**Kick-off: enclosed pneumatic power clamp, size 80**

We sell clamps from a catalogue to builders of car-body welding fixtures. They need an enclosed air-driven clamp that swings an arm down on sheet metal and stays shut if the air fails. Plan for 1,000 a year.

**Performance**
- Piston area equal to an 80 mm circle, so that customers' valves suit. Supply 5 bar, at most 6.
- Clamping torque at least 750 N·m at 5 bar; static holding torque 3,000 N·m without air.
- Opening up to 135°, set steplessly on the fixture with a hand tool and readable on the clamp.
- Arm with tooling: 8 kg, centred 150 mm from the shaft; shortest arm 100 mm.
- Each stroke within 2 s, with a soft landing when opening.
- Release by hand without air.
- 2 million cycles at rated clamping torque.

**Fits existing equipment**
- Fork arms: 76.1 mm wide inside, two hubs 32 mm long with 28 J7 square sockets.
- Side brackets: faces 82 mm apart; two M12 threads and two 12 H7 holes crosswise on 70 × 75 mm (height 75), with a 12 mm key midway. The upper holes lie 63 mm below the shaft, the front ones 15 mm behind it. Nothing below the head may stand proud of these faces.
- Front and rear brackets: four M10 on 50 × 50 mm, with two 8 H7 holes between them, centred 89 mm below the shaft. The front face is 20 mm ahead of the shaft.
- Hoses: 1/4 NPT. Signals: 24 V DC, one four-pole M12 connector.

**Size and surroundings**
- At most 500 mm high and 180 mm front to rear in any state; at most 10 kg without arm.
- Weld spatter and dust all round.
- Signals for "open" and "locked", also visible on the clamp. A change of angle must not call for resetting them.
- Sensors and cylinder seals must be replaceable.

---

## What 3,000 N·m does inside an 82 mm body

The flat bore chosen below has 5,031 mm², which gives 2,516 N at 5 bar and 3,019 N at 6. I use a 42 mm crank and size for 850 N·m of clamping torque, above the 750 asked.

- Clamping: 850 / 0.042 = 20.2 kN at the crank pin.
- Holding: 3,000 / 0.042 = 71.4 kN, static.
- Arm: 8 × 9.81 × 0.15 = 11.8 N·m.

The holding case sizes the linkage and housing. The repeated closing blow decides their life.

## Four choices that set the layout

| Question | Option that loses | Sized at the brief's limits | Chosen |
|---|---|---|---|
| Force and lock | Cylinder straight on the crank | 750 / 0.042 = 17.9 kN needs a 213 mm bore at 5 bar, and lets go without air | Toggle past dead centre |
| Bore | Round, 80 mm | 80 + 2 × 5.5 = 91 mm, proud of faces 82 apart | Flat, 89 × 59 with R16 corners |
| Side force of the toggle | Sliding shoe | At 4° before dead centre, 17.9 × (0.1 + sin 4°) = 3.0 kN, from a 2.5 kN piston | Needle rollers on a hard track |
| Opening angle | Movable stop under the piston | Shifts the piston's open position, so the open switch needs resetting | Telescopic rod with a friction lock |

The flat piston also cannot turn, so the rod's lock keeps facing its key hole and its switch.

## A toggle that ends 0.5 mm past square

The rod runs 42 mm behind the shaft. A 40 mm link joins its fork to the crank and lies square to the rod at dead centre. The fork travels 111.1 mm for 135° and stops 0.5 mm past dead centre on a hardened plate. Load from the arm then presses it harder against that stop, by about 71.4 × 0.5 / 40 = 0.9 kN.

At 4° before dead centre the piston could ideally give 2,516 / sin 4° = 36 kN in the link. I need 20.2 kN, so over 40% may go to friction.

At the open end the lever is down to 16.9 mm, and the arm asks 11.8 / 0.0169 = 700 N. With the end pads pressed flat it is about 12 mm and 1,000 N. Both are well within 2,516 N.

To open, the rod side gives 2,271 N at 5 bar. I estimate 1,250 N to unlock from full torque.

A release pin in the roof rests on the link. Pressed home, it moves the fork at least 12 mm, which leaves the link at least asin(11.5 / 40) = 16.7° short of dead centre.

## Where 71 kN goes

- **Link:** its upper eye swings on a 20 mm pin over 14.4 mm: 71,400 / 288 = 248 MPa in holding, 70 in clamping. It is hardened, phosphated and greased through a cross hole.
- **Rollers:** two of 36 mm, 35.7 kN each. The 37 needles of 2 × 15.8 mm in each carry about 46 kN static.
- **Shaft bearings:** a 100 mm arm adds up to 30 kN, so (71.4 + 30) / 2 = 51 kN each with a fork arm. Static rating is about 44 × (1 − 2.5/37.5) × 46 × 12.8 × 2.5 = 60 kN.
- **Shaft:** if one square takes all the torque, the 28 mm circle inside it sees 697 MPa. This calls for through-hardened alloy steel.
- **Housing:** the groove's root behind the track sees an estimated 360 MPa in holding. That is above the yield of 6061-T6 (about 275) and below that of 7075-T6 (about 460 in plate this thick).

The housing splits along the rod's plane. The crank reaches 59 mm from its axis and could never pass a 42 mm bearing bore. One track plate bridges both halves where the toggle locks.

Over the bearing bosses the head is 75.2 mm wide, which leaves a fork arm 0.45 mm a side.

## Setting the angle without touching the switches

The fork's plain 15.45 mm stem slides in the hollow rod. A slit block closes a four-finger collet on it anywhere along its length. The M8 screw, at 20 N·m and with a low-friction film, pulls about 19 kN. I estimate a grip of at least three times the piston's force.

With the clamp open, a 5 mm key reaches the screw through a plugged hole in the rear. The user props the arm, loosens the screw, moves the arm to its angle, reads it against ten marks 15° apart, and tightens.

The piston always rests on the same pads when open, and the fork always meets the same stop when closed. So the open switch watches the block on the rod, and the closed switch watches a lug on the fork. The closed one is drawn to trip at dead centre. If it drifts by a tenth of its 1.5 mm range, it reports "locked" 0.15 mm too early, so it must be set further past dead centre than that.

## Landing 8 kg softly

A boss under the piston enters a seal in the base. Over the last 12 mm the trapped air leaves past an adjustable needle, which a snap ring keeps in. Two polyurethane pads take the rest.

## Materials and processes at 1,000 a year

| Pieces | Material | Process and what it asks |
|---|---|---|
| Housing halves | 7075-T6 | Milled, anodised; roots to stock cutter radii |
| Side plates | S235 | Laser-cut, then milled and engraved; sheet 2.28 mm |
| Output shaft | 42CrMo4 | Forged, machined, hardened, ground |
| Link, fork, lock block | 42CrMo4 | Milled; link hardened and ground in its eyes |
| Fork stem, release pin | 42CrMo4 | Turned; stem ground |
| Track, closed stop | O1 | Milled soft, hardened, ground flat |
| Pins, rollers | 100Cr6 | Turned, hardened, ground |
| Piston rod | C45 | Turned, deep-drilled, slit, hard chromed |
| Barrel | 6063-T6 | Extruded, so one section throughout; sawn, faced, hard anodised |
| Caps, piston, sensor carrier | 6061-T6 | Milled |
| Cushion boss; needle | 6061-T6; brass | Turned |
| Rod bush; thrust washers | Phosphor bronze | Turned; laser-cut |
| Cup seals | NBR | Moulded to the flat bore |
| Connector box | PA6-GF30 | Injection moulded round the plug; 1° draft |
| Window | Acrylic | Laser-cut |
| Sensor board | FR4 | Etched, populated |

Needle bearings, lip rings, rod seals, O-rings, switches, lamps, M12 plug and fasteners are bought.

## One cartridge for the wiring

Two sealed inductive switches sit on a carrier with a potted box, which holds the M12 plug and the board. Three lamps on the board shine out of the window: green for supply, yellow for open and blue for locked. Two screws free the cartridge to the rear. No cable moves in use. Hoses enter at the rear of both cylinder caps.

## Building and servicing it

1. Press bearings and lip rings into the halves; pin the track into the left one.
2. Join rod, stem, fork, link and shaft on the bench, and lay them in the left half with rollers and washers.
3. Add stop and release pin, close with the right half, and fit the side plates.
4. Slide on the upper cap, then piston, barrel and base. Four long M8 bolts hold the cylinder.
5. Plug the key hole and fit the sensor cartridge.

The four bolts free the piston's seals. With the lock screw loosened and the sensor cartridge out of the way, the cylinder and rod draw off the stem. The rod seal sits behind its pressed bush, which must be drawn first.

## Against the brief

| Target | Verdict |
|---|---|
| Piston area | Met: 5,031 mm² against 5,027 |
| 750 N·m at 5 bar | 850 estimated; to be tested |
| 3,000 N·m holding | To be tested; static only. The tip of the lip under the stop may just yield: its stress is to be worked out, and the lip thickened if need be |
| 135°, stepless, readable | Met when set, though the marks carry no numbers; the setting can creep |
| 2 s a stroke, soft landing | About 1.3 s and 0.2 J estimated; to be tested |
| Locked without air | Met by geometry |
| Hand release | Provided, but 1,250 N is too much for a hand. A soft-faced hammer must drive the pin in: the toggle pushes back with only 20.2 × 0.5 / 40 = 0.25 kN, less than its friction, so each blow's gain stays; effort to be tested |
| 2 million cycles at rated torque | Not shown yet. My estimate covers only the housing, and its side walls pass by a mere 1%; their fatigue, that of the linkage, and the wear of needles, link eye and seals are to be worked out, then tested. The roof over the stop is 9 mm thick. With 6 mm it would be safe to about 650 N·m, and at 850 on a stiff workpiece I would expect 0.3 to 1 million. Even if the stress fell only in step with the thickness, 850 asks for 6 × 850 / 650 = 7.8 mm, which the 7.9 mm side walls have too |
| Arms, brackets, hoses | Brackets and hoses met: 82 mm over the faces, holes on 70 × 75 and 50 × 50 mm, 1/4 NPT ports. Plain sockets fit, since the flats of the shaft's square start 37.2 mm from the joint; from 38 mm, its root radius would ask for sockets with a chamfer of at least 0.8 mm at the inner edge. The flats still clear the lip ring, which ends at 36.7. The square's shoulders lie 0.4 mm below the bosses, so arms must be centred in fitting to keep off these. The head's rear corner reaches 95.8 mm from the shaft, and the swing of short fork arms over it is to be checked |
| 500 × 180 mm | Met: 440 with the release pin raised, 160.5 front to rear |
| 10 kg | Met: 8.8 kg nominal, about 9.2 by adding up the parts |
| Signals, no resetting | No resetting: met by geometry, as both end positions stay. "Locked" needs its later switch point; switch points and lamps to be tested |
| Spatter and dust | Enclosed, but the halves meet without a gasket; to be tested |
| Replaceable sensors and seals | Sensors (as a whole cartridge, since their cables are potted) and piston seals met, but a clamp on a rear bracket must come off it before the cartridge can be drawn out. Rod seal: drawing its bush is to be tested |

Besides the switch point of "locked", two weak spots must go, and one question is open. At full torque the closing blow can make the angle setting creep, so the lock block must grip harder; the blow has to be measured first, and a second screw may be needed. Nothing in the clamp holds an open arm up without air or with the lock loose, and 8 kg can fall on a hand. The upper port needs a piloted check valve, which must fit beside the M12 plug and be vented for servicing. For setting and servicing, a prop of adjustable length is to come in the box. It is rated for 20 kg, since 100 mm from the shaft the arm asks 11.8 / 0.1 = 118 N, and it must stand under the arm before the lock screw is loosened or the air let off. The M12 plug has room for a moulded cable socket beside the upper port, but not for a 20 mm field-wired one. I have yet to ask whether customers need that; if so, the plug must move to the rear.

Not yet in the model that follows:

- Holding up its release: lock grip, check valve, prop and the later "locked" point.

design.py (build123d, millimetres) builds the pieces and their assembly, and ends with product, the parts list, where each made piece names the folder of its shop programs. Its other words: bodies: what moves as one, the first standing still; joins: how the copies of a body hold; joints: a tree, each at 0 in the pose drawn; after: joints that move first; holds_by: the pair that keeps a setting, or hand, or load; flexible: thin and springy; stops: copies that meet at the end of a range; loops: pins that close a linkage; couples: gears, screws, belts and cables; followers: pushed along until they touch; cables: drawn only; order: each copy with the way it comes from, and how far; show: about six seconds of the product at work; stands: false if it is held, hung or bolted down; mounted: what a wall, door or bench holds; yearly: how many are made in a year; spec: the ratings, loads, sizes and flows of such a product; drives: what moves each axis; tools: tool points with their payload. Part 1 of 3:

FILE: design.py
"""Enclosed pneumatic toggle-lock power clamp, size 80.

The rod's axis is z. The front, with the output shaft, is +x; the right half lies at -y.
"""
import functools
import math
from collections import namedtuple

from build123d import *


# ---------------------------------------------------------------- holes
PITCH = {3: 0.5, 4: 0.7, 5: 0.8, 8: 1.25, 10: 1.5, 12: 1.75}
TAP_DRILL = {3: 2.5, 4: 3.3, 5: 4.2, 8: 6.8, 10: 8.5, 12: 10.2}
DRILL_POINT = 140
INCH = 25.4  # slots and half bores have the sizes of stock cutters
Bore = namedtuple("Bore", "d depth pilot pilot_depth lead")  # finished size, the drilled hole under it, lead-in chamfer


def tapped(d, depth, lead=0.3):
    return Bore(d, depth, TAP_DRILL[d], depth + math.ceil(1.5 * PITCH[d] + 0.2), lead)


def reamed(d, depth, lead=0.5):
    return Bore(d, depth, d - 0.2, depth + 1, lead)


def tight(b):
    """A dowel's hole, reamed under size so that the dowel stays in it."""
    return b._replace(d=b.d - 0.03)


def point_length(d):
    return d / 2 / math.tan(math.radians(DRILL_POINT / 2))


# ---------------------------------------------------------------- linkage
PIVOT_X, PIVOT_Z = 42, 356
CRANK, LINK = 42, 40  # centre distances
OVER_CENTRE = 0.5  # the fork runs this far past dead centre
OPENING, POSE = 135, 118
CLOSED_TILT = math.degrees(math.asin((PIVOT_X - LINK) / CRANK))  # the crank's lean at dead centre


def crank_pin_at(opening):
    a = math.radians(CLOSED_TILT + opening)
    return PIVOT_X - CRANK * math.sin(a), PIVOT_Z + CRANK * math.cos(a)


def fork_pin_at(opening):
    x, z = crank_pin_at(opening)
    return z - math.sqrt(max(LINK**2 - x**2, 0))


FORK_OPEN_Z, FORK_CLOSED_Z = fork_pin_at(OPENING), fork_pin_at(0) + OVER_CENTRE
STROKE = FORK_CLOSED_Z - FORK_OPEN_Z
LIFT = fork_pin_at(POSE) - FORK_OPEN_Z

# Output shaft: 28 h9 square for the arm's 28 J7 socket. It starts 0.8 inside the arm's hubs, which clear the radius at its root
SQUARE, SQUARE_LENGTH, SQUARE_CORNERS_D, SQUARE_CHAMFER = 27.98, 32.8, 34, 1
JOURNAL_D, JOURNAL_END = 35, 37.2
JOURNAL_LEAD = 1  # a cone from the square's corners leads the needles and the lip on
SHAFT_END = JOURNAL_END + SQUARE_LENGTH
CENTRE_HOLE_D = 4
ROOT_R = 0.762  # a stock cutter's corner, at every root of the hardened shaft
HUB_R, CRANK_EYE_R, CRANK_HALF, CRANK_WAIST_R, CRANK_SLOT_FLOOR = 22.5, 17, 14.2, 25, 15
# The link is thinner at the fork, which brings the rollers inward and leaves the side walls nearly 8 thick under their grooves
LINK_R, LINK_THICK, LINK_THIN, LINK_STEP, LINK_PLAY = 14, 15, 10, 20, 0.3
CRANK_SLOT, FORK_SLOT = LINK_THICK + LINK_PLAY, LINK_THIN + LINK_PLAY
LEAD = 0.5  # lead-in chamfer of bores and spigots
PIN_TIGHT, PIN_PLAY, PIN_CHAMFER, STEP_CHAMFER = 0.03, 0.03, 0.8, 0.3
# The crank pin is pressed into both cheeks up to its shoulder. The link's hardened eye swings on it, and takes its grease from a cross hole
LINK_BORE_D, GREASE_HOLE_D = 20, 3
CRANK_BORES, CRANK_PIN_HALF = (18, 20.5), 14  # left and right cheek
# The fork pin is pressed into the link up to its collar and turns in the needles; the fork's cheeks carry only the piston's force
FORK_BORES, LINK_SEAT_D, FORK_PIN_HALF = (22, 24), 22.5, 25.1  # left and right cheek
Needles = namedtuple("Needles", "bore outside wide needle length count")
SHAFT_BEARING = Needles(35, 42, 16, 2.5, 12.8, 46)  # F-3516
# The needles run straight on the pin and in the solid roller: 46 kN of static rating each
ROLLER_BEARING = Needles(22, 26, 15.9, 2, 15.8, 37)  # DIN 5402
ROLLER_D, ROLLER_WIDE, ROLLER_FROM, ROLLER_RIB_D, ROLLER_CHAMFER = 36, 17.1, 8.4, 23, 1.5
LIP_RING_WIDE = 4  # G35x42x4
SHAFT_SEAT_D, SEAT_RIB_D, SEAT_RIB = SHAFT_BEARING.outside - 0.04, 39, 1.2  # cup and lip ring are pressed against the rib between them
THRUST_BORE_D, THRUST_D, THRUST_THICK = 36.6, 45.5, 1.21  # 18 gauge sheet
THRUST_SEAT_D = THRUST_D + 2  # the chamber's floor is flat this far

# Fork, about its pin
FORK_R, FORK_CORNER_R, FORK_HALF_Y, FORK_SLOT_FLOOR = 14.5, 6.5, 8.2, -15.5
FORK_NECK, FORK_SHANK_X, FORK_LUG_TOP, FORK_BOTTOM = (-20, -30), 9, -73, -83
FLAG_X, FLAG_HIGH, FLAG_R = -31, 5, 8.5  # the lugs that the switches see
STEM_D, STEM_LENGTH, STEM_TIP_D, STEM_TAPER = 15.45, 142, 13, 3
STEM_SOCKET, STEM_SPIGOT_D, STEM_SPIGOT, STEM_PIN_AT = reamed(10, 14, 0.3), 9.97, 13, 6.5
SpringPin = namedtuple("SpringPin", "d length wall taper")  # ISO 8752
STEM_PIN, SMALL_PIN, BLOCK_PIN = SpringPin(4, 16, 0.8, 0.75), SpringPin(3, 16, 0.6, 0.6), SpringPin(3, 8, 0.6, 0.6)

# Piston rod and angle lock
ROD_BORE_D, ROD_D, ROD_LENGTH = 25, 24.95, 158
ROD_HOLLOW = Bore(15.5, 144, 15, 146, 0.5)
ROD_BEVEL, ROD_BEVEL_LENGTH = 0.6, 2  # leads the rod seal's lip on
ROD_SPIGOT_D, ROD_SPIGOT_LENGTH = 17.96, 19.5
TANG_D, TANG_HOLE_D, TANG_FLATS, TANG_LENGTH, TANG_PLAY = 16.5, 17.5, 13.85, 6.5, 0.15  # the spigot's end, whose flats clock the piston
ROD_RING_AT, ROD_RING_WIDE, ROD_RING_ROOT_D = 7, 2, 15.6  # groove of O-ring 15.5 x 1.5
ROD_THREAD = tapped(10, 20)
# The rod ends in a four-finger collet, which the slit lock block draws shut on the plain stem, anywhere along it.
# The screw is tightened to 20 N m with the 5 mm key, and the grip also bears the piston's blow as the toggle snaps shut
COLLET_D, COLLET_SLIT, COLLET_SLIT_DEEP = 19.97, 1, 25
BLOCK_BORE_D, BLOCK_HIGH, BLOCK_R, BLOCK_SLIT, BLOCK_PIN_ANGLE = 20, 15, 16, 1.5, -45
EAR_X, EAR_Y = -12.8, (6, 23.5)  # the seat of the screw's head
NOSE_X, NOSE_Y = -17.5, (-10, -1.5)  # the nose's root and flanks
LOCK_THREAD, LOCK_SCREW_LENGTH, LOCK_HOLE_D, LOCK_Y, LOCK_HIGH = 8, 25, 8.5, 15.5, 7

# ---------------------------------------------------------------- cylinder
CAP_LENGTH, CAP_WIDTH, CAP_CORNER = 131, 74, 2
BASE_HIGH, UPPER_CAP_HIGH = 24, 25
CAP_LINE_AT, CAP_LINE_WIDE, CAP_LINE_DEEP = 7, 1, 0.5
HOUSING_Z = 187
BORE_X, BORE_Y, BORE_R, BARREL_WALL = 89, 59, 16, 5.5  # a flat bore with round corners and the area of an 80 mm circle
BARREL_SEAT, BARREL_PLAY, BARREL_LEAD = 3, 0.2, 0.8
BARREL_Z = BASE_HIGH - BARREL_SEAT
BARREL_LENGTH = HOUSING_Z - UPPER_CAP_HIGH + BARREL_SEAT - BARREL_Z
END_RING_R, END_RING_CORD, END_GROOVE_WIDE, END_GROOVE_DEEP = BORE_R + 2.9, 1.78, 3 / 32 * INCH, 1.35
TIE_X, TIE_Y, TIE_HOLE_D, TIE_HEAD_D, TIE_HEAD_DEEP, TIE_LENGTH = 56, 27, 8.5, 14, 9, 190
TIES = [(x, y) for x in (-TIE_X, TIE_X) for y in (-TIE_Y, TIE_Y)]
TIE_THREAD = tapped(8, 14)
# The left half's hole locates the cap; the right half's only clocks it, and has play for the pitch across the joint
CAP_DOWEL_X, CAP_DOWEL, CAP_DOWEL_FITS = 40, reamed(6, 9), (6.03, 6.2)
# 1/4-18 NPT (ASME B1.20.1): drilled 7/16 inch, then bored and threaded 1:16 until the L1 gauge stands flush
PORT, PORT_PITCH, PORT_TAPER, PORT_Z = Bore(13.62, 10.5, 11.1, 14, 0.3), 1.411, 1 / 16, 11
PASSAGE_D, PASSAGE_X, PASSAGE_Z = 6, -36, 9
# The open stop: two pads, which also let the air under the piston
BUMPER_X, BUMPER_D, BUMPER_HIGH, BUMPER_PROUD, BUMPER_POCKET_D = 28, 16, 4, 1, 18
ROD_SEAL_D, ROD_SEAL_HIGH, ROD_SEAL_ROOM = 33, 5, 5.3  # U-cup 25 x 33 x 5, in the gland and in the cushion
CUSHION_LENGTH, CUSHION_BORE_D, CUSHION_FLOOR, CUSHION_GROOVE_Z = 18, 27, 2.5, 14
CUSHION_PILOT, CUSHION_HEAD_D, CUSHION_HEAD_DEEP, CUSHION_HOLE_D, CUSHION_NOSE = 3.5, 17, 10.5, 10.5, (1.1, 2)
# The cushion traps the air over the last 12 mm, and a needle in the base's left face lets it out. Set three quarters of a turn
# open (0.5 mm2), it lands the 8 kg arm at 1.5 rad/s, with 0.2 J. Depths are from that face, with the needle shut
NEEDLE_BORE, NEEDLE_THREAD, NEEDLE_PITCH = reamed(8, 11.5, 0), Bore(6, 20.5, 5.2, 27, 0), 0.75
NEEDLE_SEAT_D, NEEDLE_HOLE_DEEP, FEED_D, FEED_Y = 3.2, 35, 3, 13
NEEDLE_HEAD_D, NEEDLE_HEAD, NEEDLE_RELIEF_D, NEEDLE_SCREW, NEEDLE_SLOT = 7.9, (5, 11), 4.8, (12.5, 19.5), 3 / 64 * INCH
NEEDLE_NECK_D, NEEDLE_TIP_D, NEEDLE_ANGLE = 3.8, 2.4, 5
NEEDLE_RING_AT, NEEDLE_RING_WIDE, NEEDLE_RING_ROOT_D = 8.5, 1.5, 6.4  # groove of O-ring 6 x 1
SNAP_AT, SNAP_WIRE, SNAP_GAP, SNAP_GROOVE = 2, 0.8, 3, 0.9  # DIN 7993 B8 keeps the needle in
# Two cones lead the O-ring in (ISO 3601-2): one at the mouth, one out of the snap ring's groove
SNAP_GROOVE_D, NEEDLE_LEAD_ANGLE = NEEDLE_BORE.d + SNAP_WIRE, 20
NEEDLE_LEADS_AT, NEEDLE_LEAD = (0, SNAP_AT + SNAP_GROOVE / 2), SNAP_WIRE / 2 / math.tan(math.radians(NEEDLE_LEAD_ANGLE))
NEEDLE_SET = 270  # degrees open
BUSH_SEAT_D, BUSH_D, BUSH_LENGTH, GLAND_D = 38, 38.08, 14, 25.4
BUSH_BORE_D = 25.1  # closes by 0.05 when pressed in, and the rod's chrome takes 0.03
PISTON_R, PISTON_HIGH, PISTON_BORE_D = BORE_R - 0.35, 24, 18
PISTON_GROOVE_WIDE, CUP_ROOT_R, BAND_ROOT_R, BAND_THICK = 5, BORE_R - 4, BORE_R - 1.6, 1.5
CUP_GROOVES, BAND_GROOVE = (2.5, 16.5), 9.5
CUP_HIGH, CUP_HEEL, CUP_HEEL_PLAY, CUP_LIP, CUP_PRELOAD = 4.5, 2, 0.25, 1, 0.45
PISTON_WEB, PISTON_WEB_R = (4, 10.5), 2.5  # from its underside: holds the rod's tang
BLOCK_OPEN_Z = BARREL_Z + BUMPER_PROUD + PISTON_HIGH + ROD_LENGTH - BLOCK_HIGH
LOCK_Z = BLOCK_OPEN_Z + LOCK_HIGH  # the lock screw's height with the clamp open: under the rear mounting face

# ---------------------------------------------------------------- housing
TOP_Z, LEDGE_Z, RECESS_Z, GUARD_Z = 426, 307, 228, 214  # the roof over the stop is 9 thick
HEAD_FRONT, HEAD_REAR, HEAD_R, CHIN_R, NECK_R = 76, -36, 22, 12, 15
WING_X, WING_Z, NECK_Z = -73.5, 328, 363.5
FOOT_X, FRONT_X, REAR_X = 66.5, 62, -69  # the foot, and the two mounting faces
GUARD_X, GUARD_TOP_X, GUARD_NOSE_Z = -84.5, -76, 219
RELIEF_AT, RELIEF_D = (64, 303.5), 10  # clears the corner of a bracket on the front face
NOTCH_Z, NOTCH_WIDE, NOTCH_DEEP = 199.5, INCH / 8, 1.5
PAD_Y, HEAD_Y, BOSS_Y, BOSS_D, EDGE = 41, 33.7, 37.6, 52, 1  # 75.2 over the bosses: a fork arm 76.1 wide inside clears them over the shaft's end play
# Side mount: 70 x 75, two M12 and two 12 H7, key slot 12 N9
SIDE_X, SIDE_Z = (-43, 27), (218, 293)
SIDE_THREADS = [(SIDE_X[0], SIDE_Z[0]), (SIDE_X[1], SIDE_Z[1])]
SIDE_DOWELS = [(SIDE_X[0], SIDE_Z[1]), (SIDE_X[1], SIDE_Z[0])]
SIDE_THREAD, SIDE_DOWEL = tapped(12, 14, 1.2), reamed(12, 15, 1.2)
KEY_Z, KEY_WIDE, KEY_DEEP = sum(SIDE_Z) / 2, 12, 5
# Front and rear mount: four M10 on 50 x 50, two 8 H7 between them
MOUNT_Y, MOUNT_Z, MOUNT_PITCH = 25, 267, 50
MOUNT_THREAD, MOUNT_DOWEL = tapped(10, 13), reamed(8, 10)
# Inside
CHAMBER_Y, GROOVE_Y, GROOVE_R = 15.5, 25.8, ROLLER_D / 2 + 0.15
# The roots have stock cutters' corners. The large one, behind the track, bears 100 MPa in clamping and 360 in holding
GROOVE_ROOT_R, REAR_ROOT_R = 2.286, 3 / 16 * INCH
GROOVE_TOP, GROOVE_SLOPE = FORK_CLOSED_Z + 0.25, 25  # the centre of its round end, and the fall from there to the rear wall
# The track is one plate across both halves: its bridge bears the locked toggle, and the crank's eye swings past the gap between its legs
TRACK_THICK, TRACK_HALF, TRACK_EDGE_R, TRACK_Z, TRACK_PINS_Z = 6, GROOVE_Y - 0.1, 5, (277, 404), (318, 360)
TRACK_GAP_Y, TRACK_BRIDGE_Z, TRACK_CORNER_R = 14.8, 375, 5
TRACK_SPOT_D, TRACK_SPOT_DEEP = 4, 1.8  # the pins' holes start on spot faces in the rounded edge
TRACK_X = -(ROLLER_D + TRACK_THICK) / 2
TRACK_ENDS, TRACK_HOLES = ([z - TRACK_BRIDGE_Z for z in zs] for zs in (TRACK_Z, TRACK_PINS_Z))
GROOVE_REAR, GROOVE_INNER_REAR = TRACK_X - TRACK_THICK / 2, TRACK_X + 1
STOP_Z, STOP_THICK, STOP_X, STOP_HALF, STOP_PLAY = FORK_CLOSED_Z + FORK_R, 4, (-19.5, 16.5), ROLLER_FROM - 0.5, 0.08
# The roof takes the fork's blow as the toggle snaps shut, so the roots of the stop's slot and of the chamber are round
STOP_ROOT_R, CHAMBER_ROOT_R = INCH / 16, GROOVE_ROOT_R
STOP_SLOT_Y, STOP_GUIDE, STOP_RECESS, STOP_RECESS_DEEP = STOP_HALF + STOP_ROOT_R, 8, 10, 1.3
# Pressed home, the release pin leaves the link 17 degrees short of dead centre
RELEASE_HOLE_D, RELEASE_D, RELEASE_HEAD_D, RELEASE_HEAD, RELEASE_TRAVEL = 5 / 16 * INCH, 7.8, 10, 1.5, 12
RELEASE_FOOT_D, RELEASE_FOOT = 9.4, 1.5
RELEASE_LENGTH = TOP_Z - (FORK_CLOSED_Z + LINK_R - RELEASE_TRAVEL)  # under the head
KEYHOLE_D, ACCESS_FLANGE, ACCESS_DEEP = 8, (11, 1.5), 6  # too small for the lock screw's head, which is captive behind it
CHAMBER_X, CHAMBER_Z, CHAMBER_R = (-46, 47), (202, 418.7), 5
POCKET_Y, POCKET_R = 32, 8.5
POCKETS = [((-21, 15), (206, 246)), ((-45, 42), (229, 273))]  # x from, to; z from, to
# The dowel beside the shaft locates the right half; the other only clocks it, in a slot that points at the first
HALF_DOWELS, HALF_DOWEL = [(64, 408), (-53.5, 280)], reamed(8, 11)
DOWEL_SLOT_WIDE, DOWEL_SLOT_LONG = 8.06, 9
# Screws of the halves
PLATE_SCREWS = [(-29, 394), (68, 396), (-66.5, 322)]
HEAD_SCREWS, WING_SCREW = PLATE_SCREWS[:2], PLATE_SCREWS[2]
FOOT_SCREW = (56, 205)
CHIN_SCREWS, GUARD_SCREW = [(65, 319), (-38, 348)], (-53.5, 229)
SCREW_HOLE_D, SCREW_HEAD_D, SCREW_HEAD_DEEP = 5.5, 9.5, 5.5
HALF_THREAD, PLATE_THREAD = tapped(5, 14), tapped(5, 12)

# Side plates
PLATE_THICK, PLATE_PLAY, PLATE_SEAT_D, PLATE_SEAT_DEEP = 2.28, 0.25, 10.5, 1.2  # 13 gauge sheet; the seats sink the screw heads below the bosses
CORNER_X, CORNER_Z, CORNER_R, CORNER_DEEP = -12, 376.5, 3.5, 0.75  # the sunk corner
TICK_STEP, TICK_FROM, TICK_TO, TICK_DEEP = 15, 34, 59.5, 0.6  # engraved with a 90 degree point
TICKS = [90 + a for a in range(0, OPENING + 1, TICK_STEP)]

# Sensor cartridge: carrier, two sealed switches and the potted connector box. Two screws free it, and it is drawn out to the rear
BOX_HALF, BOX_HIGH, BOX_WALL, BOX_DRAFT, BOX_R = 36, 12, 2, 1, 2.5
BOX_X, BOX_WIDE = (GUARD_X - FOOT_X) / 2, -GUARD_X - FOOT_X
PLUG_Y, PLUG_D, PLUG_LENGTH, PLUG_SHANK_D, PLUG_SHANK, PLUG_BOSS_D = -24, 12, 18, 12, 6, 16
# The carrier lies in the right half's joint face, and its arms reach in above and below the rear wall
WALL_X, WALL_Z, LANE_TOP = -61, (211, 322), 339
CARRIER_PLAY, CARRIER_SUNK, CARRIER_TIP = 0.1, 0.2, FLAG_X - 1
CARRIER_THICK = CHAMBER_Y - 2 * CARRIER_PLAY
CARRIER_SCREW_Y, CARRIER_SCREW_Z, CARRIER_HOLE_D, CARRIER_THREAD = -11.5, 314, 4.5, tapped(4, 9)
CHANNEL_X, CHANNEL_LIP, CHANNEL_R = -65.3, (-63.5, 204), 3.5  # the cables' way; the lip shuts it under the box
BOX_SCREWS_Y, BOX_BOSS_D, BOX_HOLE_D, BOX_THREAD = (CARRIER_SCREW_Y, 29), 6.5, 3.4, tapped(3, 9)  # into the carrier and the left half
WINDOW_Y, WINDOW_THICK, CABLE_SLOT_Y = (6, 13), 1.5, (-7.5, -0.2)
SHUT_OFF = 4  # degrees: the lean of both notches' flanks, along which the mould's halves shut on each other
BOARD_WIDE, BOARD_Y, BOARD_THICK, BOARD_LEDGE = 13, (-7.5, 25), 1.6, 1.5
BOARD_Z = GUARD_Z - BOX_HIGH + BOX_WALL + BOARD_LEDGE
LAMP_SIZE, LAMPS_Y, LAMP_INSET = (1.1, 1.6, 0.6), (7.5, 9.5, 11.5), 0.2  # on the board's rear edge, behind the window
PADS_Y, PAD_PITCH = {"open": -5.4, "closed": -2.2, "plug": 1.5}, 2
RESIN_Z = (-1.7, -0.5)  # from the rim; the resin fills the box, and only its top layer is drawn
# Each lug comes head-on to its switch, which trips at SWITCH_RANGE. The closed one is set in its slots to trip at
# dead centre, where the toggle has locked; the open one stays clear of the nose even with the bumpers pressed flat
SWITCH_SIZE, SWITCH_LENGTH, SWITCH_RANGE, SWITCH_FACE_D, SWITCH_TIP = 8, 25, 1.5, 6, -22
SWITCH_HOLES, SWITCH_SETTING, SWITCH_HEAD_DEEP, SWITCH_CABLE_D = (14.5, 21), 0.6, 3, 2.5  # the holes from its tip
SWITCH_Y = -CARRIER_PLAY - SWITCH_SIZE / 2
OPEN_SWITCH_Z = BLOCK_OPEN_Z + BLOCK_HIGH - FLAG_HIGH - BUMPER_PROUD - 0.2 - SWITCH_SIZE / 2
CLOSED_SWITCH_Z = FORK_CLOSED_Z + FORK_LUG_TOP + SWITCH_RANGE - OVER_CENTRE + SWITCH_SIZE / 2

UP = (Align.CENTER, Align.CENTER, Align.MIN)
DOWN = (Align.CENTER, Align.CENTER, Align.MAX)


# ---------------------------------------------------------------- shapes that several pieces use
def rounded(corners):
    """A face through corners (x, y) or (x, y, radius)."""
    with BuildSketch() as sketch:
        Polygon(*[c[:2] for c in corners], align=None)
        for x, y, r in (c for c in corners if len(c) == 3):
            fillet(sketch.vertices().sort_by_distance((x, y, 0))[0], r)
    return sketch.face()


def oval(r):
    """An outline parallel to the bore, with corner radius r."""
    with BuildSketch() as sketch:
        RectangleRounded(BORE_X + 2 * (r - BORE_R), BORE_Y + 2 * (r - BORE_R), r)
    return sketch.face()


def slot(a, b, wide):
    with BuildSketch() as sketch:
        SlotCenterPoint(((a[0] + b[0]) / 2, (a[1] + b[1]) / 2), b, wide)
    return sketch.face()


def turned(profile):
    """A solid of revolution about z through (radius, z)."""
    with BuildPart() as body:
        with BuildSketch(Plane.XZ):
            Polygon(*profile, align=None)
        revolve(axis=Axis.Z)
    return body.part


@functools.cache
def hole(b):
    """What a tapped or reamed hole takes away: its mouth is at the origin and it runs down z."""
    r, p = b.d / 2, b.pilot / 2
    return turned([(0, 0), (r + b.lead, 0), (r, -b.lead), (r, -b.depth), (p, -b.depth), (p, -b.pilot_depth), (0, -b.pilot_depth - point_length(b.pilot))])


def drilled(d, depth):
    return turned([(0, 0), (d / 2, 0), (d / 2, -depth), (0, -depth - point_length(d))])


def through(d, length, lead=LEAD):
    """A through bore from z = 0 to length, chamfered at both ends."""
    r = d / 2
    return turned([(0, 0), (r + lead, 0), (r, lead), (r, length - lead), (r + lead, length), (0, length)])


def cheek_bores(bores, half):
    """The two bores of a fork about z = 0, the smaller below, each with a lead-in outside."""
    small, large, c = bores[0] / 2, bores[1] / 2, 0.3
    return turned([(0, -half), (small + c, -half), (small, c - half), (small, 0), (large, 0), (large, half - c), (large + c, half), (0, half)])


def oval_ring(section):
    """A section, drawn in corner radius and height, led round the bore."""
    x, y, r = BORE_X / 2, BORE_Y / 2, BORE_R
    with BuildPart() as ring:
        with BuildSketch(Plane.XZ):
            with Locations((x - r, 0)):
                add(section)
        with BuildLine():
            FilletPolyline((x, 0), (x, y), (-x, y), (-x, 0), radius=r)
        sweep()
        mirror(about=Plane.XZ)
    return ring.part


def face_at(at, toward):
    """A place whose z points out of a face."""
    return Plane(at, z_dir=toward).location


# ---------------------------------------------------------------- housing
def head_corners(bottom):
    return [(HEAD_FRONT, bottom, CHIN_R), (HEAD_FRONT, TOP_Z, HEAD_R), (HEAD_REAR, TOP_Z, HEAD_R), (HEAD_REAR, NECK_Z, NECK_R), (WING_X, WING_Z), (WING_X, bottom)]


def housing_corners():
    return [(-FOOT_X, HOUSING_Z), (FOOT_X, HOUSING_Z), (FOOT_X, RECESS_Z), (FRONT_X, RECESS_Z), (FRONT_X, LEDGE_Z), *head_corners(LEDGE_Z),
            (REAR_X, LEDGE_Z), (REAR_X, RECESS_Z), (GUARD_TOP_X, RECESS_Z), (GUARD_X, GUARD_NOSE_Z), (GUARD_X, GUARD_Z), (-FOOT_X, GUARD_Z)]


def chamber_outline():
    """Room for the crank's swing and for the sensor lugs; its roof comes down over the stop."""
    (rear, front), (low, top), r = CHAMBER_X, CHAMBER_Z, CHAMBER_R
    hub = PIVOT_X + HUB_R + 2
    return rounded([(rear, low, r), (front, low, r), (front, PIVOT_Z - 28, r), (hub, PIVOT_Z - 12, 2 * r), (hub, PIVOT_Z + 6, 2 * r), (PIVOT_X + 12.5, top, 2 * r),
                    (PIVOT_X - 10, top, 2 * r), (PIVOT_X - 19, STOP_Z, 2 * r), (-2 * r, STOP_Z, r), (-2 * r, LANE_TOP), (rear, LANE_TOP, r)])


def way_outline():
    """The right half's bed for the sensor carrier, round the rear wall; it runs out to the rear and below."""
    out, inner, low, r = GUARD_X - 8, GROOVE_REAR + 8, HOUSING_Z - 8, CHAMBER_R
    return rounded([(out, low), (inner, low), (inner, WALL_Z[0]), (WALL_X, WALL_Z[0], r), (WALL_X, WALL_Z[1], r),
                    (inner, WALL_Z[1]), (inner, LANE_TOP), (out, LANE_TOP)])


def groove_outline(rear=GROOVE_REAR):
    """The lane of roller, track and lock block; open to the cylinder."""
    slope, low = math.radians(GROOVE_SLOPE), HOUSING_Z - 8
    roof = lambda x: GROOVE_TOP + (GROOVE_R + x * math.sin(slope)) / math.cos(slope)
    return rounded([(rear, low), (GROOVE_R, low), (GROOVE_R, roof(GROOVE_R), GROOVE_R), (rear, roof(rear), CHAMBER_R)])


def hollow(outline, depth, root):
    """A pocket in the joint face, with a round root."""
    with BuildPart() as pocket:
        with BuildSketch(Plane.XZ):
            add(outline)
        extrude(amount=depth)
        fillet(pocket.edges().group_by(Axis.Y)[0].filter_by_position(Axis.Z, HOUSING_Z, TOP_Z), root)
    return pocket.part


def stop_slot_ends():
    """The slot's round ends close in on the stop's corners."""
    return [(x + way * 0.3, STOP_Z + STOP_THICK / 2) for x, way in zip(STOP_X, (1, -1))]


def stop_slot_outline():
    return slot(*stop_slot_ends(), STOP_THICK + STOP_PLAY)


def pocket_outlines():
    return [rounded([(x0, z0, POCKET_R), (x1, z0, POCKET_R), (x1, z1, POCKET_R), (x0, z1, POCKET_R)]) for (x0, x1), (z0, z1) in POCKETS]


@functools.cache
def housing_half():
    """What both halves share, built as the right one."""
    with BuildPart() as half:
        # Body, head and bearing boss
        with BuildSketch(Plane.XZ):
            add(rounded(housing_corners()))
            with Locations(RELIEF_AT):
                Circle(RELIEF_D / 2, mode=Mode.SUBTRACT)
            with Locations((FOOT_X, NOTCH_Z)):
                Rectangle(2 * NOTCH_DEEP, NOTCH_WIDE, mode=Mode.SUBTRACT)
        extrude(amount=PAD_Y)
        # Step down to the head, and the key slot, with chamfered edges
        with BuildSketch(Plane.YZ):
            Polygon((-HEAD_Y, TOP_Z), (-PAD_Y, TOP_Z), (-PAD_Y, LEDGE_Z - EDGE), (EDGE - PAD_Y, LEDGE_Z), (-HEAD_Y, LEDGE_Z), align=None)
            w = KEY_WIDE / 2
            with Locations((-PAD_Y, KEY_Z)):
                Polygon((0, -w - EDGE), (EDGE, -w), (KEY_DEEP, -w), (KEY_DEEP, w), (EDGE, w), (0, w + EDGE), align=None)
        extrude(amount=-GUARD_X, both=True, mode=Mode.SUBTRACT)
        with Locations(Plane.XZ * Pos(PIVOT_X, PIVOT_Z)):
            add(turned([(0, HEAD_Y), (BOSS_D / 2, HEAD_Y), (BOSS_D / 2, BOSS_Y - EDGE), (BOSS_D / 2 - EDGE, BOSS_Y), (0, BOSS_Y)]))
        # Chamber, seats of the thrust washer and the stop, lightening pockets, roller groove
        add(hollow(chamber_outline(), CHAMBER_Y, CHAMBER_ROOT_R), mode=Mode.SUBTRACT)
        with Locations(Plane.XZ * Pos(PIVOT_X, PIVOT_Z)):
            Cylinder(THRUST_SEAT_D / 2, CHAMBER_Y, align=UP, mode=Mode.SUBTRACT)
        add(hollow(stop_slot_outline(), STOP_SLOT_Y, STOP_ROOT_R), mode=Mode.SUBTRACT)
        with BuildSketch(Plane.XZ):
            add(pocket_outlines())
        extrude(amount=POCKET_Y, mode=Mode.SUBTRACT)
        for rear, root in ((GROOVE_REAR, REAR_ROOT_R), (GROOVE_INNER_REAR, GROOVE_ROOT_R)):
            add(hollow(groove_outline(rear), GROOVE_Y, root), mode=Mode.SUBTRACT)
        # Seats of the bearing cup and the lip ring, with the rib between them
        with Locations(Plane.XZ * Pos(PIVOT_X, PIVOT_Z)):
            seat, rib, cup_end = SHAFT_SEAT_D / 2, SEAT_RIB_D / 2, CHAMBER_Y + SHAFT_BEARING.wide
            add(turned([(0, CHAMBER_Y), (seat + 0.3, CHAMBER_Y), (seat, CHAMBER_Y + 0.3), (seat, cup_end), (rib, cup_end), (rib, cup_end + SEAT_RIB),
                        (seat, cup_end + SEAT_RIB), (seat, BOSS_Y - 0.3), (seat + 0.3, BOSS_Y), (0, BOSS_Y)]), mode=Mode.SUBTRACT)
        # Half bore for the release pin, and the thread of the plate's rear screw
        with Locations((0, 0, STOP_Z + STOP_THICK / 2)):
            Cylinder(RELEASE_HOLE_D / 2, TOP_Z - STOP_Z, align=UP, mode=Mode.SUBTRACT)
        with Locations(Plane.XZ * Pos(*WING_SCREW, HEAD_Y)):
            add(hole(PLATE_THREAD), mode=Mode.SUBTRACT)
        # Side, front and rear mounting holes
        for places, size in ((SIDE_THREADS, SIDE_THREAD), (SIDE_DOWELS, SIDE_DOWEL)):
            with Locations(*[Plane.XZ * Pos(x, z, PAD_Y) for x, z in places]):
                add(hole(size), mode=Mode.SUBTRACT)
        for x, out in ((FRONT_X, 1), (REAR_X, -1)):
            for rise, size in ((-MOUNT_PITCH / 2, MOUNT_THREAD), (0, MOUNT_DOWEL), (MOUNT_PITCH / 2, MOUNT_THREAD)):
                with Locations(face_at((x, -MOUNT_Y, MOUNT_Z + rise), (out, 0, 0))):
                    add(hole(size), mode=Mode.SUBTRACT)
        # Tie bolts, from below
        with Locations(*[face_at((x, -TIE_Y, HOUSING_Z), (0, 0, -1)) for x in (-TIE_X, TIE_X)]):
            add(hole(TIE_THREAD), mode=Mode.SUBTRACT)
    return half.part


def cap_dowel_hole(side):
    """Reamed in the left half (side 1), drilled in the right."""
    left, right = CAP_DOWEL_FITS
    return CAP_DOWEL._replace(d=left, pilot=CAP_DOWEL.d - 0.1) if side > 0 else CAP_DOWEL._replace(d=right, pilot=right)


def dowel_slot_outline(grow=0):
    (x0, z0), (x1, z1) = HALF_DOWELS
    with BuildSketch() as sketch:
        with Locations((x1, z1)):
            SlotOverall(DOWEL_SLOT_LONG + 2 * grow, DOWEL_SLOT_WIDE + 2 * grow, rotation=math.degrees(math.atan2(z0 - z1, x0 - x1)))
    return sketch.face()


def make_right_half():
    with BuildPart() as half:
        add(housing_half())
        with Locations(*[Plane.XZ * Pos(x, z, HEAD_Y) for x, z in HEAD_SCREWS]):
            Hole(SCREW_HOLE_D / 2, HEAD_Y)
        for (x, z), y in ((FOOT_SCREW, PAD_Y), *((at, HEAD_Y) for at in CHIN_SCREWS)):
            with Locations(Plane.XZ * Pos(x, z, y)):
                CounterBoreHole(SCREW_HOLE_D / 2, SCREW_HEAD_D / 2, SCREW_HEAD_DEEP, y)
        with Locations(face_at((GUARD_SCREW[0], 0, GUARD_SCREW[1]), (0, 1, 0))):
            add(hole(HALF_THREAD), mode=Mode.SUBTRACT)
        # The first dowel's hole, and the second's slot with its lead-in
        with Locations(face_at((HALF_DOWELS[0][0], 0, HALF_DOWELS[0][1]), (0, 1, 0))):
            add(hole(HALF_DOWEL), mode=Mode.SUBTRACT)
        with BuildSketch(Plane.XZ):
            add(dowel_slot_outline())
        extrude(amount=HALF_DOWEL.depth, mode=Mode.SUBTRACT)
        with BuildSketch(Plane.XZ):
            add(dowel_slot_outline(LEAD))
        extrude(amount=LEAD, taper=45, mode=Mode.SUBTRACT)
        with Locations(face_at((CAP_DOWEL_X, -TIE_Y, HOUSING_Z), (0, 0, -1))):
            add(hole(cap_dowel_hole(-1)), mode=Mode.SUBTRACT)
        # The sensor carrier's bed and its screw
        with BuildSketch(Plane.XZ):
            add(way_outline())
        extrude(amount=CHAMBER_Y, mode=Mode.SUBTRACT)
        with Locations(face_at((WALL_X, CARRIER_SCREW_Y, CARRIER_SCREW_Z), (-1, 0, 0))):
            add(hole(CARRIER_THREAD), mode=Mode.SUBTRACT)
    return half.part


def make_left_half():
    with BuildPart() as half:
        add(mirror(housing_half(), Plane.XZ, mode=Mode.PRIVATE))
        with Locations(*[Plane.XZ * Pos(x, z) for x, z in (*HEAD_SCREWS, FOOT_SCREW, *CHIN_SCREWS)]):
            add(hole(HALF_THREAD), mode=Mode.SUBTRACT)
        with Locations(*[Plane.XZ * Pos(x, z) for x, z in HALF_DOWELS]):
            add(hole(tight(HALF_DOWEL)), mode=Mode.SUBTRACT)
        with Locations(*[face_at((x, HEAD_Y, z), (0, 1, 0)) for x, z in HEAD_SCREWS]):
            add(hole(PLATE_THREAD._replace(pilot_depth=HEAD_Y - HALF_THREAD.depth)), mode=Mode.SUBTRACT)
        with Locations(face_at((GUARD_SCREW[0], PAD_Y, GUARD_SCREW[1]), (0, 1, 0))):
            CounterBoreHole(SCREW_HOLE_D / 2, SCREW_HEAD_D / 2, SCREW_HEAD_DEEP, PAD_Y)
        with Locations(*[face_at((TRACK_X, HEAD_Y, z), (0, 1, 0)) for z in TRACK_PINS_Z]):
            Hole(SMALL_PIN.d / 2, HEAD_Y)
        # From below: the cap's dowel and the connector box's screw
        for at, size in (((CAP_DOWEL_X, TIE_Y, HOUSING_Z), cap_dowel_hole(1)), ((BOX_X, BOX_SCREWS_Y[1], GUARD_Z), BOX_THREAD)):
            with Locations(face_at(at, (0, 0, -1))):
                add(hole(size), mode=Mode.SUBTRACT)
        # The setting key's way to the lock screw
        with Locations(face_at((-FOOT_X, LOCK_Y, LOCK_Z), (-1, 0, 0))):
            CounterSinkHole(KEYHOLE_D / 2, KEYHOLE_D / 2 + LEAD, FOOT_X + TRACK_X, 90)
    return half.part


def plate_outline():
    return rounded(head_corners(LEDGE_Z + PLATE_PLAY))


def corner_outline(grow=0):
    """Floor of the side plate's sunk corner; it runs out past the plate's edges."""
    x, z, out = CORNER_X + grow, CORNER_Z - grow, 8
    return rounded([(HEAD_REAR - out, z), (x, z, CORNER_R + grow), (x, TOP_Z + out), (HEAD_REAR - out, TOP_Z + out)])


def tick():
    """One V-groove of the scale, along x."""
    with BuildPart() as groove:
        with BuildSketch(Plane.YZ.offset(TICK_FROM)):
            Polygon((-TICK_DEEP, 0), (0, -TICK_DEEP), (TICK_DEEP, 0), align=None)
        extrude(amount=TICK_TO - TICK_FROM)
        for x, way in ((TICK_FROM, 1), (TICK_TO, -1)):
            with BuildSketch(Plane((x, 0, 0), (0, way, 0), (way, 0, 0))):
                Polygon((0, 0), (0, -TICK_DEEP), (TICK_DEEP, 0), align=None)
            revolve(axis=Axis((x, 0, 0), (0, 0, 1)), revolution_arc=180)
    return groove.part


def make_right_plate():
    face, groove = HEAD_Y + PLATE_THICK, tick()
    with BuildPart() as plate:
        with BuildSketch(Plane.XZ.offset(HEAD_Y)):
            add(plate_outline())
            with Locations((PIVOT_X, PIVOT_Z)):
                Circle(BOSS_D / 2 + PLATE_PLAY, mode=Mode.SUBTRACT)
            with Locations(*PLATE_SCREWS):
                Circle(SCREW_HOLE_D / 2, mode=Mode.SUBTRACT)
        extrude(amount=PLATE_THICK)
        # Sunk corner with a 45 degree wall, and the seats of the screws
        with BuildSketch(Plane.XZ.offset(face - CORNER_DEEP)):
            add(corner_outline())
        with BuildSketch(Plane.XZ.offset(face)):
            add(corner_outline(CORNER_DEEP))
        loft(ruled=True, mode=Mode.SUBTRACT)
        with Locations(*[Plane.XZ * Pos(x, z, face) for x, z in PLATE_SCREWS]):
            Cylinder(PLATE_SEAT_D / 2, PLATE_SEAT_DEEP, align=DOWN, mode=Mode.SUBTRACT)
        # Opening-angle scale
        with Locations(*[Plane.XZ * Location((PIVOT_X, PIVOT_Z, face), angle) for angle in TICKS]):
            add(groove, mode=Mode.SUBTRACT)
    return plate.part


def make_left_plate():
    right = make_right_plate()
    with BuildPart() as plate:
        add(mirror(right, Plane.XZ, mode=Mode.PRIVATE))
    return plate.part


def track_outline():
    (low, top), w, gap = TRACK_ENDS, TRACK_HALF, TRACK_GAP_Y
    return rounded([(-w, low), (-gap, low), (-gap, 0, TRACK_CORNER_R), (gap, 0, TRACK_CORNER_R), (gap, low), (w, low), (w, top), (-w, top)])


def make_guide_track():
    """Its y runs up from the bridge. The rollers run on z = 0, and the back's long edges clear the groove's root."""
    with BuildPart() as track:
        with BuildSketch():
            add(track_outline())
        extrude(amount=TRACK_THICK)
        fillet(track.edges().group_by(Axis.Z)[-1].filter_by(lambda e: abs(e.center().X) > TRACK_HALF - 1), TRACK_EDGE_R)
        with Locations(*[face_at((-TRACK_HALF, y, TRACK_THICK / 2), (-1, 0, 0)) for y in TRACK_HOLES]):
            CounterBoreHole(SMALL_PIN.d / 2, TRACK_SPOT_D / 2, TRACK_SPOT_DEEP, TRACK_HALF)
    return track.part


def stop_outline():
    """Forked to the front, so that it goes round the release pin's shank and guides it."""
    (rear, front), w = STOP_X, STOP_GUIDE / 2
    with BuildSketch() as sketch:
        add(rounded([(rear, -STOP_HALF, 1), (front, -STOP_HALF, 1), (front, STOP_HALF, 1), (rear, STOP_HALF, 1)]))
        add(slot((0, 0), (front + w, 0), STOP_GUIDE), mode=Mode.SUBTRACT)
    return sketch.face()


def stop_recess_outline():
    """Takes the lifted pin's foot."""
    return slot((0, 0), (STOP_X[1] + STOP_RECESS / 2, 0), STOP_RECESS)


def make_closed_stop():
    with BuildPart() as stop:
        with BuildSketch():
            add(stop_outline())
        extrude(amount=STOP_THICK)
        with BuildSketch():
            add(stop_recess_outline())
        extrude(amount=STOP_RECESS_DEEP, mode=Mode.SUBTRACT)
    return stop.part


def release_pin_profile():
    """From the foot's end to the head's top; z = 0 is under the head."""
    r, big, foot, end = RELEASE_D / 2, RELEASE_HEAD_D / 2, RELEASE_FOOT_D / 2, -RELEASE_LENGTH
    return [(foot - LEAD, end), (foot, end + LEAD), (foot, end + RELEASE_FOOT), (r, end + RELEASE_FOOT), (r, 0), (big, 0), (big, RELEASE_HEAD - LEAD), (big - LEAD, RELEASE_HEAD)]


def make_release_pin():
    with BuildPart() as pin:
        with BuildSketch(Plane.XZ):
            Polygon((0, -RELEASE_LENGTH), *release_pin_profile(), (0, RELEASE_HEAD), align=None)
        revolve(axis=Axis.Z)
    return pin.part


# ---------------------------------------------------------------- linkage: its plane is x and y, the pins lie along z
def crank_outline():
    """Its leading flank is hollow, and clears the rollers."""
    lean = math.acos((HUB_R - CRANK_EYE_R) / CRANK)
    c, s = math.cos(lean), math.sin(lean)
    hub, eye = (HUB_R * c, -HUB_R * s), (CRANK + CRANK_EYE_R * c, -CRANK_EYE_R * s)
    a, b = HUB_R + CRANK_WAIST_R, CRANK_EYE_R + CRANK_WAIST_R
    x = (a**2 - b**2 + CRANK**2) / (2 * CRANK)  # the hollow's centre
    y = math.sqrt(a**2 - x**2)
    on_hub, on_eye = (x * HUB_R / a, y * HUB_R / a), (CRANK + (x - CRANK) * CRANK_EYE_R / b, y * CRANK_EYE_R / b)
    with BuildSketch() as sketch:
        with BuildLine():
            Line(hub, eye)
            ThreePointArc(eye, (CRANK + CRANK_EYE_R, 0), on_eye)
            ThreePointArc(on_eye, (x, y - CRANK_WAIST_R), on_hub)
            ThreePointArc(on_hub, (-HUB_R, 0), hub)
        make_face()
    return sketch.face()


def square_outline():
    """Its flats are level and upright when the clamp is shut."""
    with BuildSketch() as sketch:
        Rectangle(SQUARE, SQUARE, rotation=-CLOSED_TILT)
        Circle(SQUARE_CORNERS_D / 2, mode=Mode.INTERSECT)
    return sketch.face()


def make_output_shaft():
    centre_deep = CENTRE_HOLE_D / 2 / math.tan(math.radians(30))
    with BuildPart() as shaft:
        with Locations((0, 0, JOURNAL_END)):
            Cylinder(SQUARE_CORNERS_D / 2, SQUARE_LENGTH, align=UP)
        # Four flats, rounded at their roots
        for side in range(4):
            with BuildSketch(Plane.XZ.rotated((0, 0, 90 * side - CLOSED_TILT))):
                add(rounded([(SQUARE / 2, JOURNAL_END, ROOT_R), (SQUARE, JOURNAL_END), (SQUARE, SHAFT_END), (SQUARE / 2, SHAFT_END)]))
            extrude(amount=SQUARE / 2, both=True, mode=Mode.SUBTRACT)
        chamfer(shaft.edges().group_by(Axis.Z)[-1], SQUARE_CHAMFER)
        # The journal with its lead-in, and the crank, whose faces bear on the thrust washers
        with Locations((0, 0, JOURNAL_END)):
            Cone(JOURNAL_D / 2, SQUARE_CORNERS_D / 2, JOURNAL_LEAD, align=DOWN)
        Cylinder(JOURNAL_D / 2, JOURNAL_END - JOURNAL_LEAD, align=UP)
        with BuildSketch():
            add(crank_outline())
        extrude(amount=CRANK_HALF)
        fillet(shaft.faces().filter_by(Plane.XY).filter_by_position(Axis.Z, CRANK_HALF - 1, CRANK_HALF + 1)[0].inner_wires()[0].edges(), ROOT_R)
        with Locations((0, 0, SHAFT_END)):
            Cone(0, CENTRE_HOLE_D / 2, centre_deep, align=DOWN, mode=Mode.SUBTRACT)
        mirror(about=Plane.XY)
        # The crank is forked for the link
        with BuildSketch(Plane.XZ):
            with Locations((CRANK_SLOT_FLOOR, 0)):
                RectangleRounded(CRANK + CRANK_EYE_R, CRANK_SLOT, ROOT_R, align=(Align.MIN, Align.CENTER))
        extrude(amount=HUB_R, both=True, mode=Mode.SUBTRACT)
        with Locations((CRANK, 0, 0)):
            add(cheek_bores(CRANK_BORES, CRANK_HALF), mode=Mode.SUBTRACT)
    return shaft.part


def make_thrust_washer():
    with BuildPart() as washer:
        with BuildSketch():
            Circle(THRUST_D / 2)
            Circle(THRUST_BORE_D / 2, mode=Mode.SUBTRACT)
        extrude(amount=THRUST_THICK)
    return washer.part


def link_outline():
    return slot((0, 0), (LINK, 0), 2 * LINK_R)


LINK_EYES = [((0, 0), LINK_SEAT_D, LINK_THIN), ((LINK, 0), LINK_BORE_D, LINK_THICK)]


def make_toggle_link():
    with BuildPart() as link:
        with BuildSketch():
            add(link_outline())
        extrude(amount=LINK_THICK / 2, both=True)
        with BuildSketch(Plane.XZ):
            with Locations(*[(LINK_STEP, side * (LINK_THIN + LINK_THICK) / 2) for side in (-1, 1)]):
                RectangleRounded(LINK + LINK_R, LINK_THICK, GROOVE_ROOT_R, align=(Align.MAX, Align.CENTER))
        extrude(amount=LINK_R, both=True, mode=Mode.SUBTRACT)
        for at, d, thick in LINK_EYES:
            with Locations((*at, -thick / 2)):
                add(through(d, thick, 0.3), mode=Mode.SUBTRACT)
        with Locations(face_at((LINK, 0, 0), (0, 1, 0))):
            Hole(GREASE_HOLE_D / 2)
    return link.part


# A pin's lands in the order in which they go in: diameter, from, to
CRANK_PIN_LANDS = [(CRANK_BORES[0] + PIN_TIGHT, -CRANK_PIN_HALF, -CRANK_SLOT / 2), (LINK_BORE_D - PIN_PLAY, -CRANK_SLOT / 2, CRANK_SLOT / 2),
                   (CRANK_BORES[1] + PIN_TIGHT, CRANK_SLOT / 2, CRANK_PIN_HALF)]
FORK_PIN_LANDS = [(FORK_BORES[0] - PIN_PLAY, -FORK_PIN_HALF, -LINK_THIN / 2), (LINK_SEAT_D + PIN_TIGHT, -LINK_THIN / 2, LINK_THIN / 2),
                  (FORK_BORES[1] - PIN_PLAY, LINK_THIN / 2, FORK_HALF_Y), (ROLLER_BEARING.bore - PIN_PLAY, FORK_HALF_Y, FORK_PIN_HALF)]


def pin_profile(lands):
    """Both ends are chamfered, and so is each step up."""
    (d, start, _), (last, _, end) = lands[0], lands[-1]
    points = [(d / 2 - PIN_CHAMFER, start), (d / 2, start + PIN_CHAMFER)]
    for (a, _, z), (b, _, _) in zip(lands, lands[1:]):
        c = min(STEP_CHAMFER, (b - a) / 2)
        points += [(a / 2, z), *[(b / 2 - c, z)] * (c == STEP_CHAMFER), (b / 2, z + max(c, 0))]
    return [*points, (last / 2, end - PIN_CHAMFER), (last / 2 - PIN_CHAMFER, end)]


def stepped_pin(lands):
    with BuildPart() as pin:
        with BuildSketch(Plane.XZ):
            Polygon((0, lands[0][1]), *pin_profile(lands), (0, lands[-1][2]), align=None)
        revolve(axis=Axis.Z)
    return pin.part


def make_crank_pin():
    return stepped_pin(CRANK_PIN_LANDS)


def make_fork_pin():
    return stepped_pin(FORK_PIN_LANDS)


def make_guide_roller():
    """The needles lie between its rib and the fork's cheek; its outer edge clears the groove's root."""
    b = ROLLER_BEARING
    with BuildPart() as roller:
        Cylinder(ROLLER_D / 2, ROLLER_WIDE, align=UP)
        chamfer(roller.edges().sort_by(Axis.Z)[0], LEAD)
        chamfer(roller.edges().sort_by(Axis.Z)[-1], ROLLER_CHAMFER)
        Hole(ROLLER_RIB_D / 2)
        with Locations(face_at((0, 0, 0), (0, 0, -1))):
            CounterSinkHole(b.outside / 2, b.outside / 2 + 0.3, b.wide, 90)
    return roller.part


def fork_outline():
    """Its head is flat, and bears on the stop well to either side of the release pin."""
    r, x, (head, shank), lug = FORK_R, FORK_SHANK_X, FORK_NECK, FORK_LUG_TOP
    return rounded([(FLAG_X, FORK_BOTTOM), (x, FORK_BOTTOM), (x, shank, FLAG_R), (r, head, FLAG_R), (r, r, FORK_CORNER_R), (-r, r, FORK_CORNER_R),
                    (-r, head, FLAG_R), (-x, shank, FLAG_R), (-x, lug, FLAG_R), (FLAG_X, lug)])


def make_fork():
    with BuildPart() as fork:
        with BuildSketch():
            add(fork_outline())
        extrude(amount=FORK_HALF_Y, both=True)
        with Locations((0, FORK_SLOT_FLOOR, 0)):
            Box(-2 * FLAG_X, -FORK_BOTTOM, FORK_SLOT, align=(Align.CENTER, Align.MIN, Align.CENTER), mode=Mode.SUBTRACT)
        add(cheek_bores(FORK_BORES, FORK_HALF_Y), mode=Mode.SUBTRACT)
        with Locations(face_at((0, FORK_BOTTOM, 0), (0, -1, 0))):
            add(hole(STEM_SOCKET), mode=Mode.SUBTRACT)
        with Locations((0, FORK_BOTTOM + STEM_PIN_AT, 0)):
            Hole(STEM_PIN.d / 2)
    return fork.part

def stem_profile():
    """From the tapered tip up; z = 0 is the shoulder under the fork."""
    r, spigot = STEM_D / 2, STEM_SPIGOT_D / 2
    return [(STEM_TIP_D / 2, -STEM_LENGTH), (r, STEM_TAPER - STEM_LENGTH), (r, 0), (spigot, 0), (spigot, STEM_SPIGOT - LEAD), (spigot - LEAD, STEM_SPIGOT)]


def make_fork_stem():
    with BuildPart() as stem:
        with BuildSketch(Plane.XZ):
            Polygon((0, -STEM_LENGTH), *stem_profile(), (0, STEM_SPIGOT), align=None)
        revolve(axis=Axis.Z)
        with Locations((0, 0, STEM_PIN_AT)):
            Cylinder(STEM_PIN.d / 2, STEM_D, rotation=(90, 0, 0), mode=Mode.SUBTRACT)
    return stem.part


# ---------------------------------------------------------------- rod and angle lock
def rod_profile():
    """The outside from the piston's end up; z = 0 is the shoulder on the piston."""
    tang, spigot, r, collet, end, neck = TANG_D / 2, ROD_SPIGOT_D / 2, ROD_D / 2, COLLET_D / 2, -ROD_SPIGOT_LENGTH, ROD_LENGTH - BLOCK_HIGH
    return [(tang - LEAD, end), (tang, end + LEAD), (tang, end + TANG_LENGTH), (spigot, end + TANG_LENGTH + 2 * LEAD), (spigot, 0), (r - ROD_BEVEL, 0), (r, ROD_BEVEL_LENGTH),
            (r, neck), (collet, neck), (collet, ROD_LENGTH - LEAD), (collet - LEAD, ROD_LENGTH)]


BLOCK_PIN_WAY = (math.cos(math.radians(BLOCK_PIN_ANGLE)), math.sin(math.radians(BLOCK_PIN_ANGLE)), 0)  # through the middle of a finger


def make_piston_rod():
    with BuildPart() as rod:
        with BuildSketch(Plane.XZ):
            Polygon((0, -ROD_SPIGOT_LENGTH), *rod_profile(), (0, ROD_LENGTH), align=None)
            with Locations((ROD_RING_ROOT_D / 2, -ROD_RING_AT)):
                Rectangle(ROD_RING_WIDE, ROD_RING_WIDE, align=(Align.MIN, Align.CENTER), mode=Mode.SUBTRACT)
        revolve(axis=Axis.Z)
        with Locations((0, 0, ROD_LENGTH)):
            add(hole(ROD_HOLLOW), mode=Mode.SUBTRACT)
        with Locations(face_at((0, 0, -ROD_SPIGOT_LENGTH), (0, 0, -1))):
            add(hole(ROD_THREAD), mode=Mode.SUBTRACT)
        # The tang's flats
        with Locations(*[(0, side * (TANG_FLATS + TANG_D) / 2, -ROD_SPIGOT_LENGTH) for side in (-1, 1)]):
            Box(TANG_D, TANG_D, TANG_LENGTH, align=UP, mode=Mode.SUBTRACT)
        # The collet's slits, and the hole of the pin that clocks the block
        with BuildSketch(Plane.XY.offset(ROD_LENGTH)):
            for angle in (0, 90):
                Rectangle(2 * ROD_D, COLLET_SLIT, rotation=angle)
        extrude(amount=-COLLET_SLIT_DEEP, mode=Mode.SUBTRACT)
        with Locations(face_at((0, 0, ROD_LENGTH - BLOCK_HIGH / 2), BLOCK_PIN_WAY)):
            Cylinder(BLOCK_PIN.d / 2, ROD_D, align=UP, mode=Mode.SUBTRACT)
    return rod.part


def block_outline():
    b, r, (near, far), (root, top) = BLOCK_R, FLAG_R, NOSE_Y, EAR_Y
    return rounded([(FLAG_X, near), (NOSE_X, near, r), (-r, -b, r), (b, -b, b), (b, top, 2), (EAR_X, top), (EAR_X, root, r), (NOSE_X, far, r), (FLAG_X, far)])


def make_lock_block():
    with BuildPart() as block:
        with BuildSketch():
            add(block_outline())
        extrude(amount=BLOCK_HIGH)
        add(through(BLOCK_BORE_D, BLOCK_HIGH, 0.3), mode=Mode.SUBTRACT)
        # The open switch lies under the nose
        with Locations((NOSE_X, 0, 0)):
            Box(-FLAG_X, 2 * BLOCK_R, BLOCK_HIGH - FLAG_HIGH, align=(Align.MAX, Align.CENTER, Align.MIN), mode=Mode.SUBTRACT)
        # The slit, and the screw across it
        Box(BLOCK_SLIT, EAR_Y[1], BLOCK_HIGH, align=(Align.CENTER, Align.MIN, Align.MIN), mode=Mode.SUBTRACT)
        for way, d in ((-1, LOCK_HOLE_D), (1, LOCK_THREAD)):
            with Locations(face_at((0, LOCK_Y, LOCK_HIGH), (way, 0, 0))):
                Cylinder(d / 2, BLOCK_R, align=UP, mode=Mode.SUBTRACT)
        with Locations(face_at((0, 0, BLOCK_HIGH / 2), BLOCK_PIN_WAY)):
            Cylinder(BLOCK_PIN.d / 2, 2 * BLOCK_R, align=UP, mode=Mode.SUBTRACT)
    return block.part


# ---------------------------------------------------------------- cylinder
def tang_hole_outline():
    with BuildSketch() as sketch:
        Circle(TANG_HOLE_D / 2)
        Rectangle(PISTON_BORE_D, TANG_FLATS + TANG_PLAY, mode=Mode.INTERSECT)
        fillet(sketch.vertices().filter_by(lambda v: abs(v.Y) > 1), PISTON_WEB_R)
    return sketch.face()


def make_piston():
    with BuildPart() as piston:
        with BuildSketch():
            add(oval(PISTON_R))
        extrude(amount=PISTON_HIGH)
        for z, root in (*((z, CUP_ROOT_R) for z in CUP_GROOVES), (BAND_GROOVE, BAND_ROOT_R)):
            with BuildSketch(Plane.XY.offset(z)):
                add(oval(BORE_R))
                add(oval(root), mode=Mode.SUBTRACT)
            extrude(amount=PISTON_GROOVE_WIDE, mode=Mode.SUBTRACT)
        # Seats of the cushion boss and of the rod, and between them the hole for the rod's tang
        for z, way, deep in ((0, -1, PISTON_WEB[0]), (PISTON_HIGH, 1, PISTON_HIGH - PISTON_WEB[1])):
            with Locations(face_at((0, 0, z), (0, 0, way))):
                CounterSinkHole(PISTON_BORE_D / 2, PISTON_BORE_D / 2 + LEAD, deep, 90)
        with BuildSketch():
            add(tang_hole_outline())
        extrude(amount=PISTON_HIGH, mode=Mode.SUBTRACT)
    return piston.part


def make_cup_seal():
    """The heel lies on z = 0; the lips are drawn as moulded, and press on bore and groove."""
    a, b, h, p = CUP_ROOT_R, BORE_R, CUP_HEEL_PLAY, CUP_PRELOAD
    section = rounded([(a + h, 0), (b - h, 0), (b - h, CUP_HEEL), (b + p, CUP_HIGH), (b + p - CUP_LIP, CUP_HIGH), (b - h - 1.3 * CUP_LIP, CUP_HEEL),
                       (a + h + 1.3 * CUP_LIP, CUP_HEEL), (a - p + CUP_LIP, CUP_HIGH), (a - p, CUP_HIGH), (a + h, CUP_HEEL)])
    return oval_ring(section)


def cushion_boss_profile():
    """The outside from its nose up; z = 0 bears on the piston."""
    r, pilot = ROD_D / 2, ROD_SPIGOT_D / 2
    return [(r - CUSHION_NOSE[0], -CUSHION_LENGTH), (r, CUSHION_NOSE[1] - CUSHION_LENGTH), (r, 0), (pilot, 0), (pilot, CUSHION_PILOT - LEAD), (pilot - LEAD, CUSHION_PILOT)]
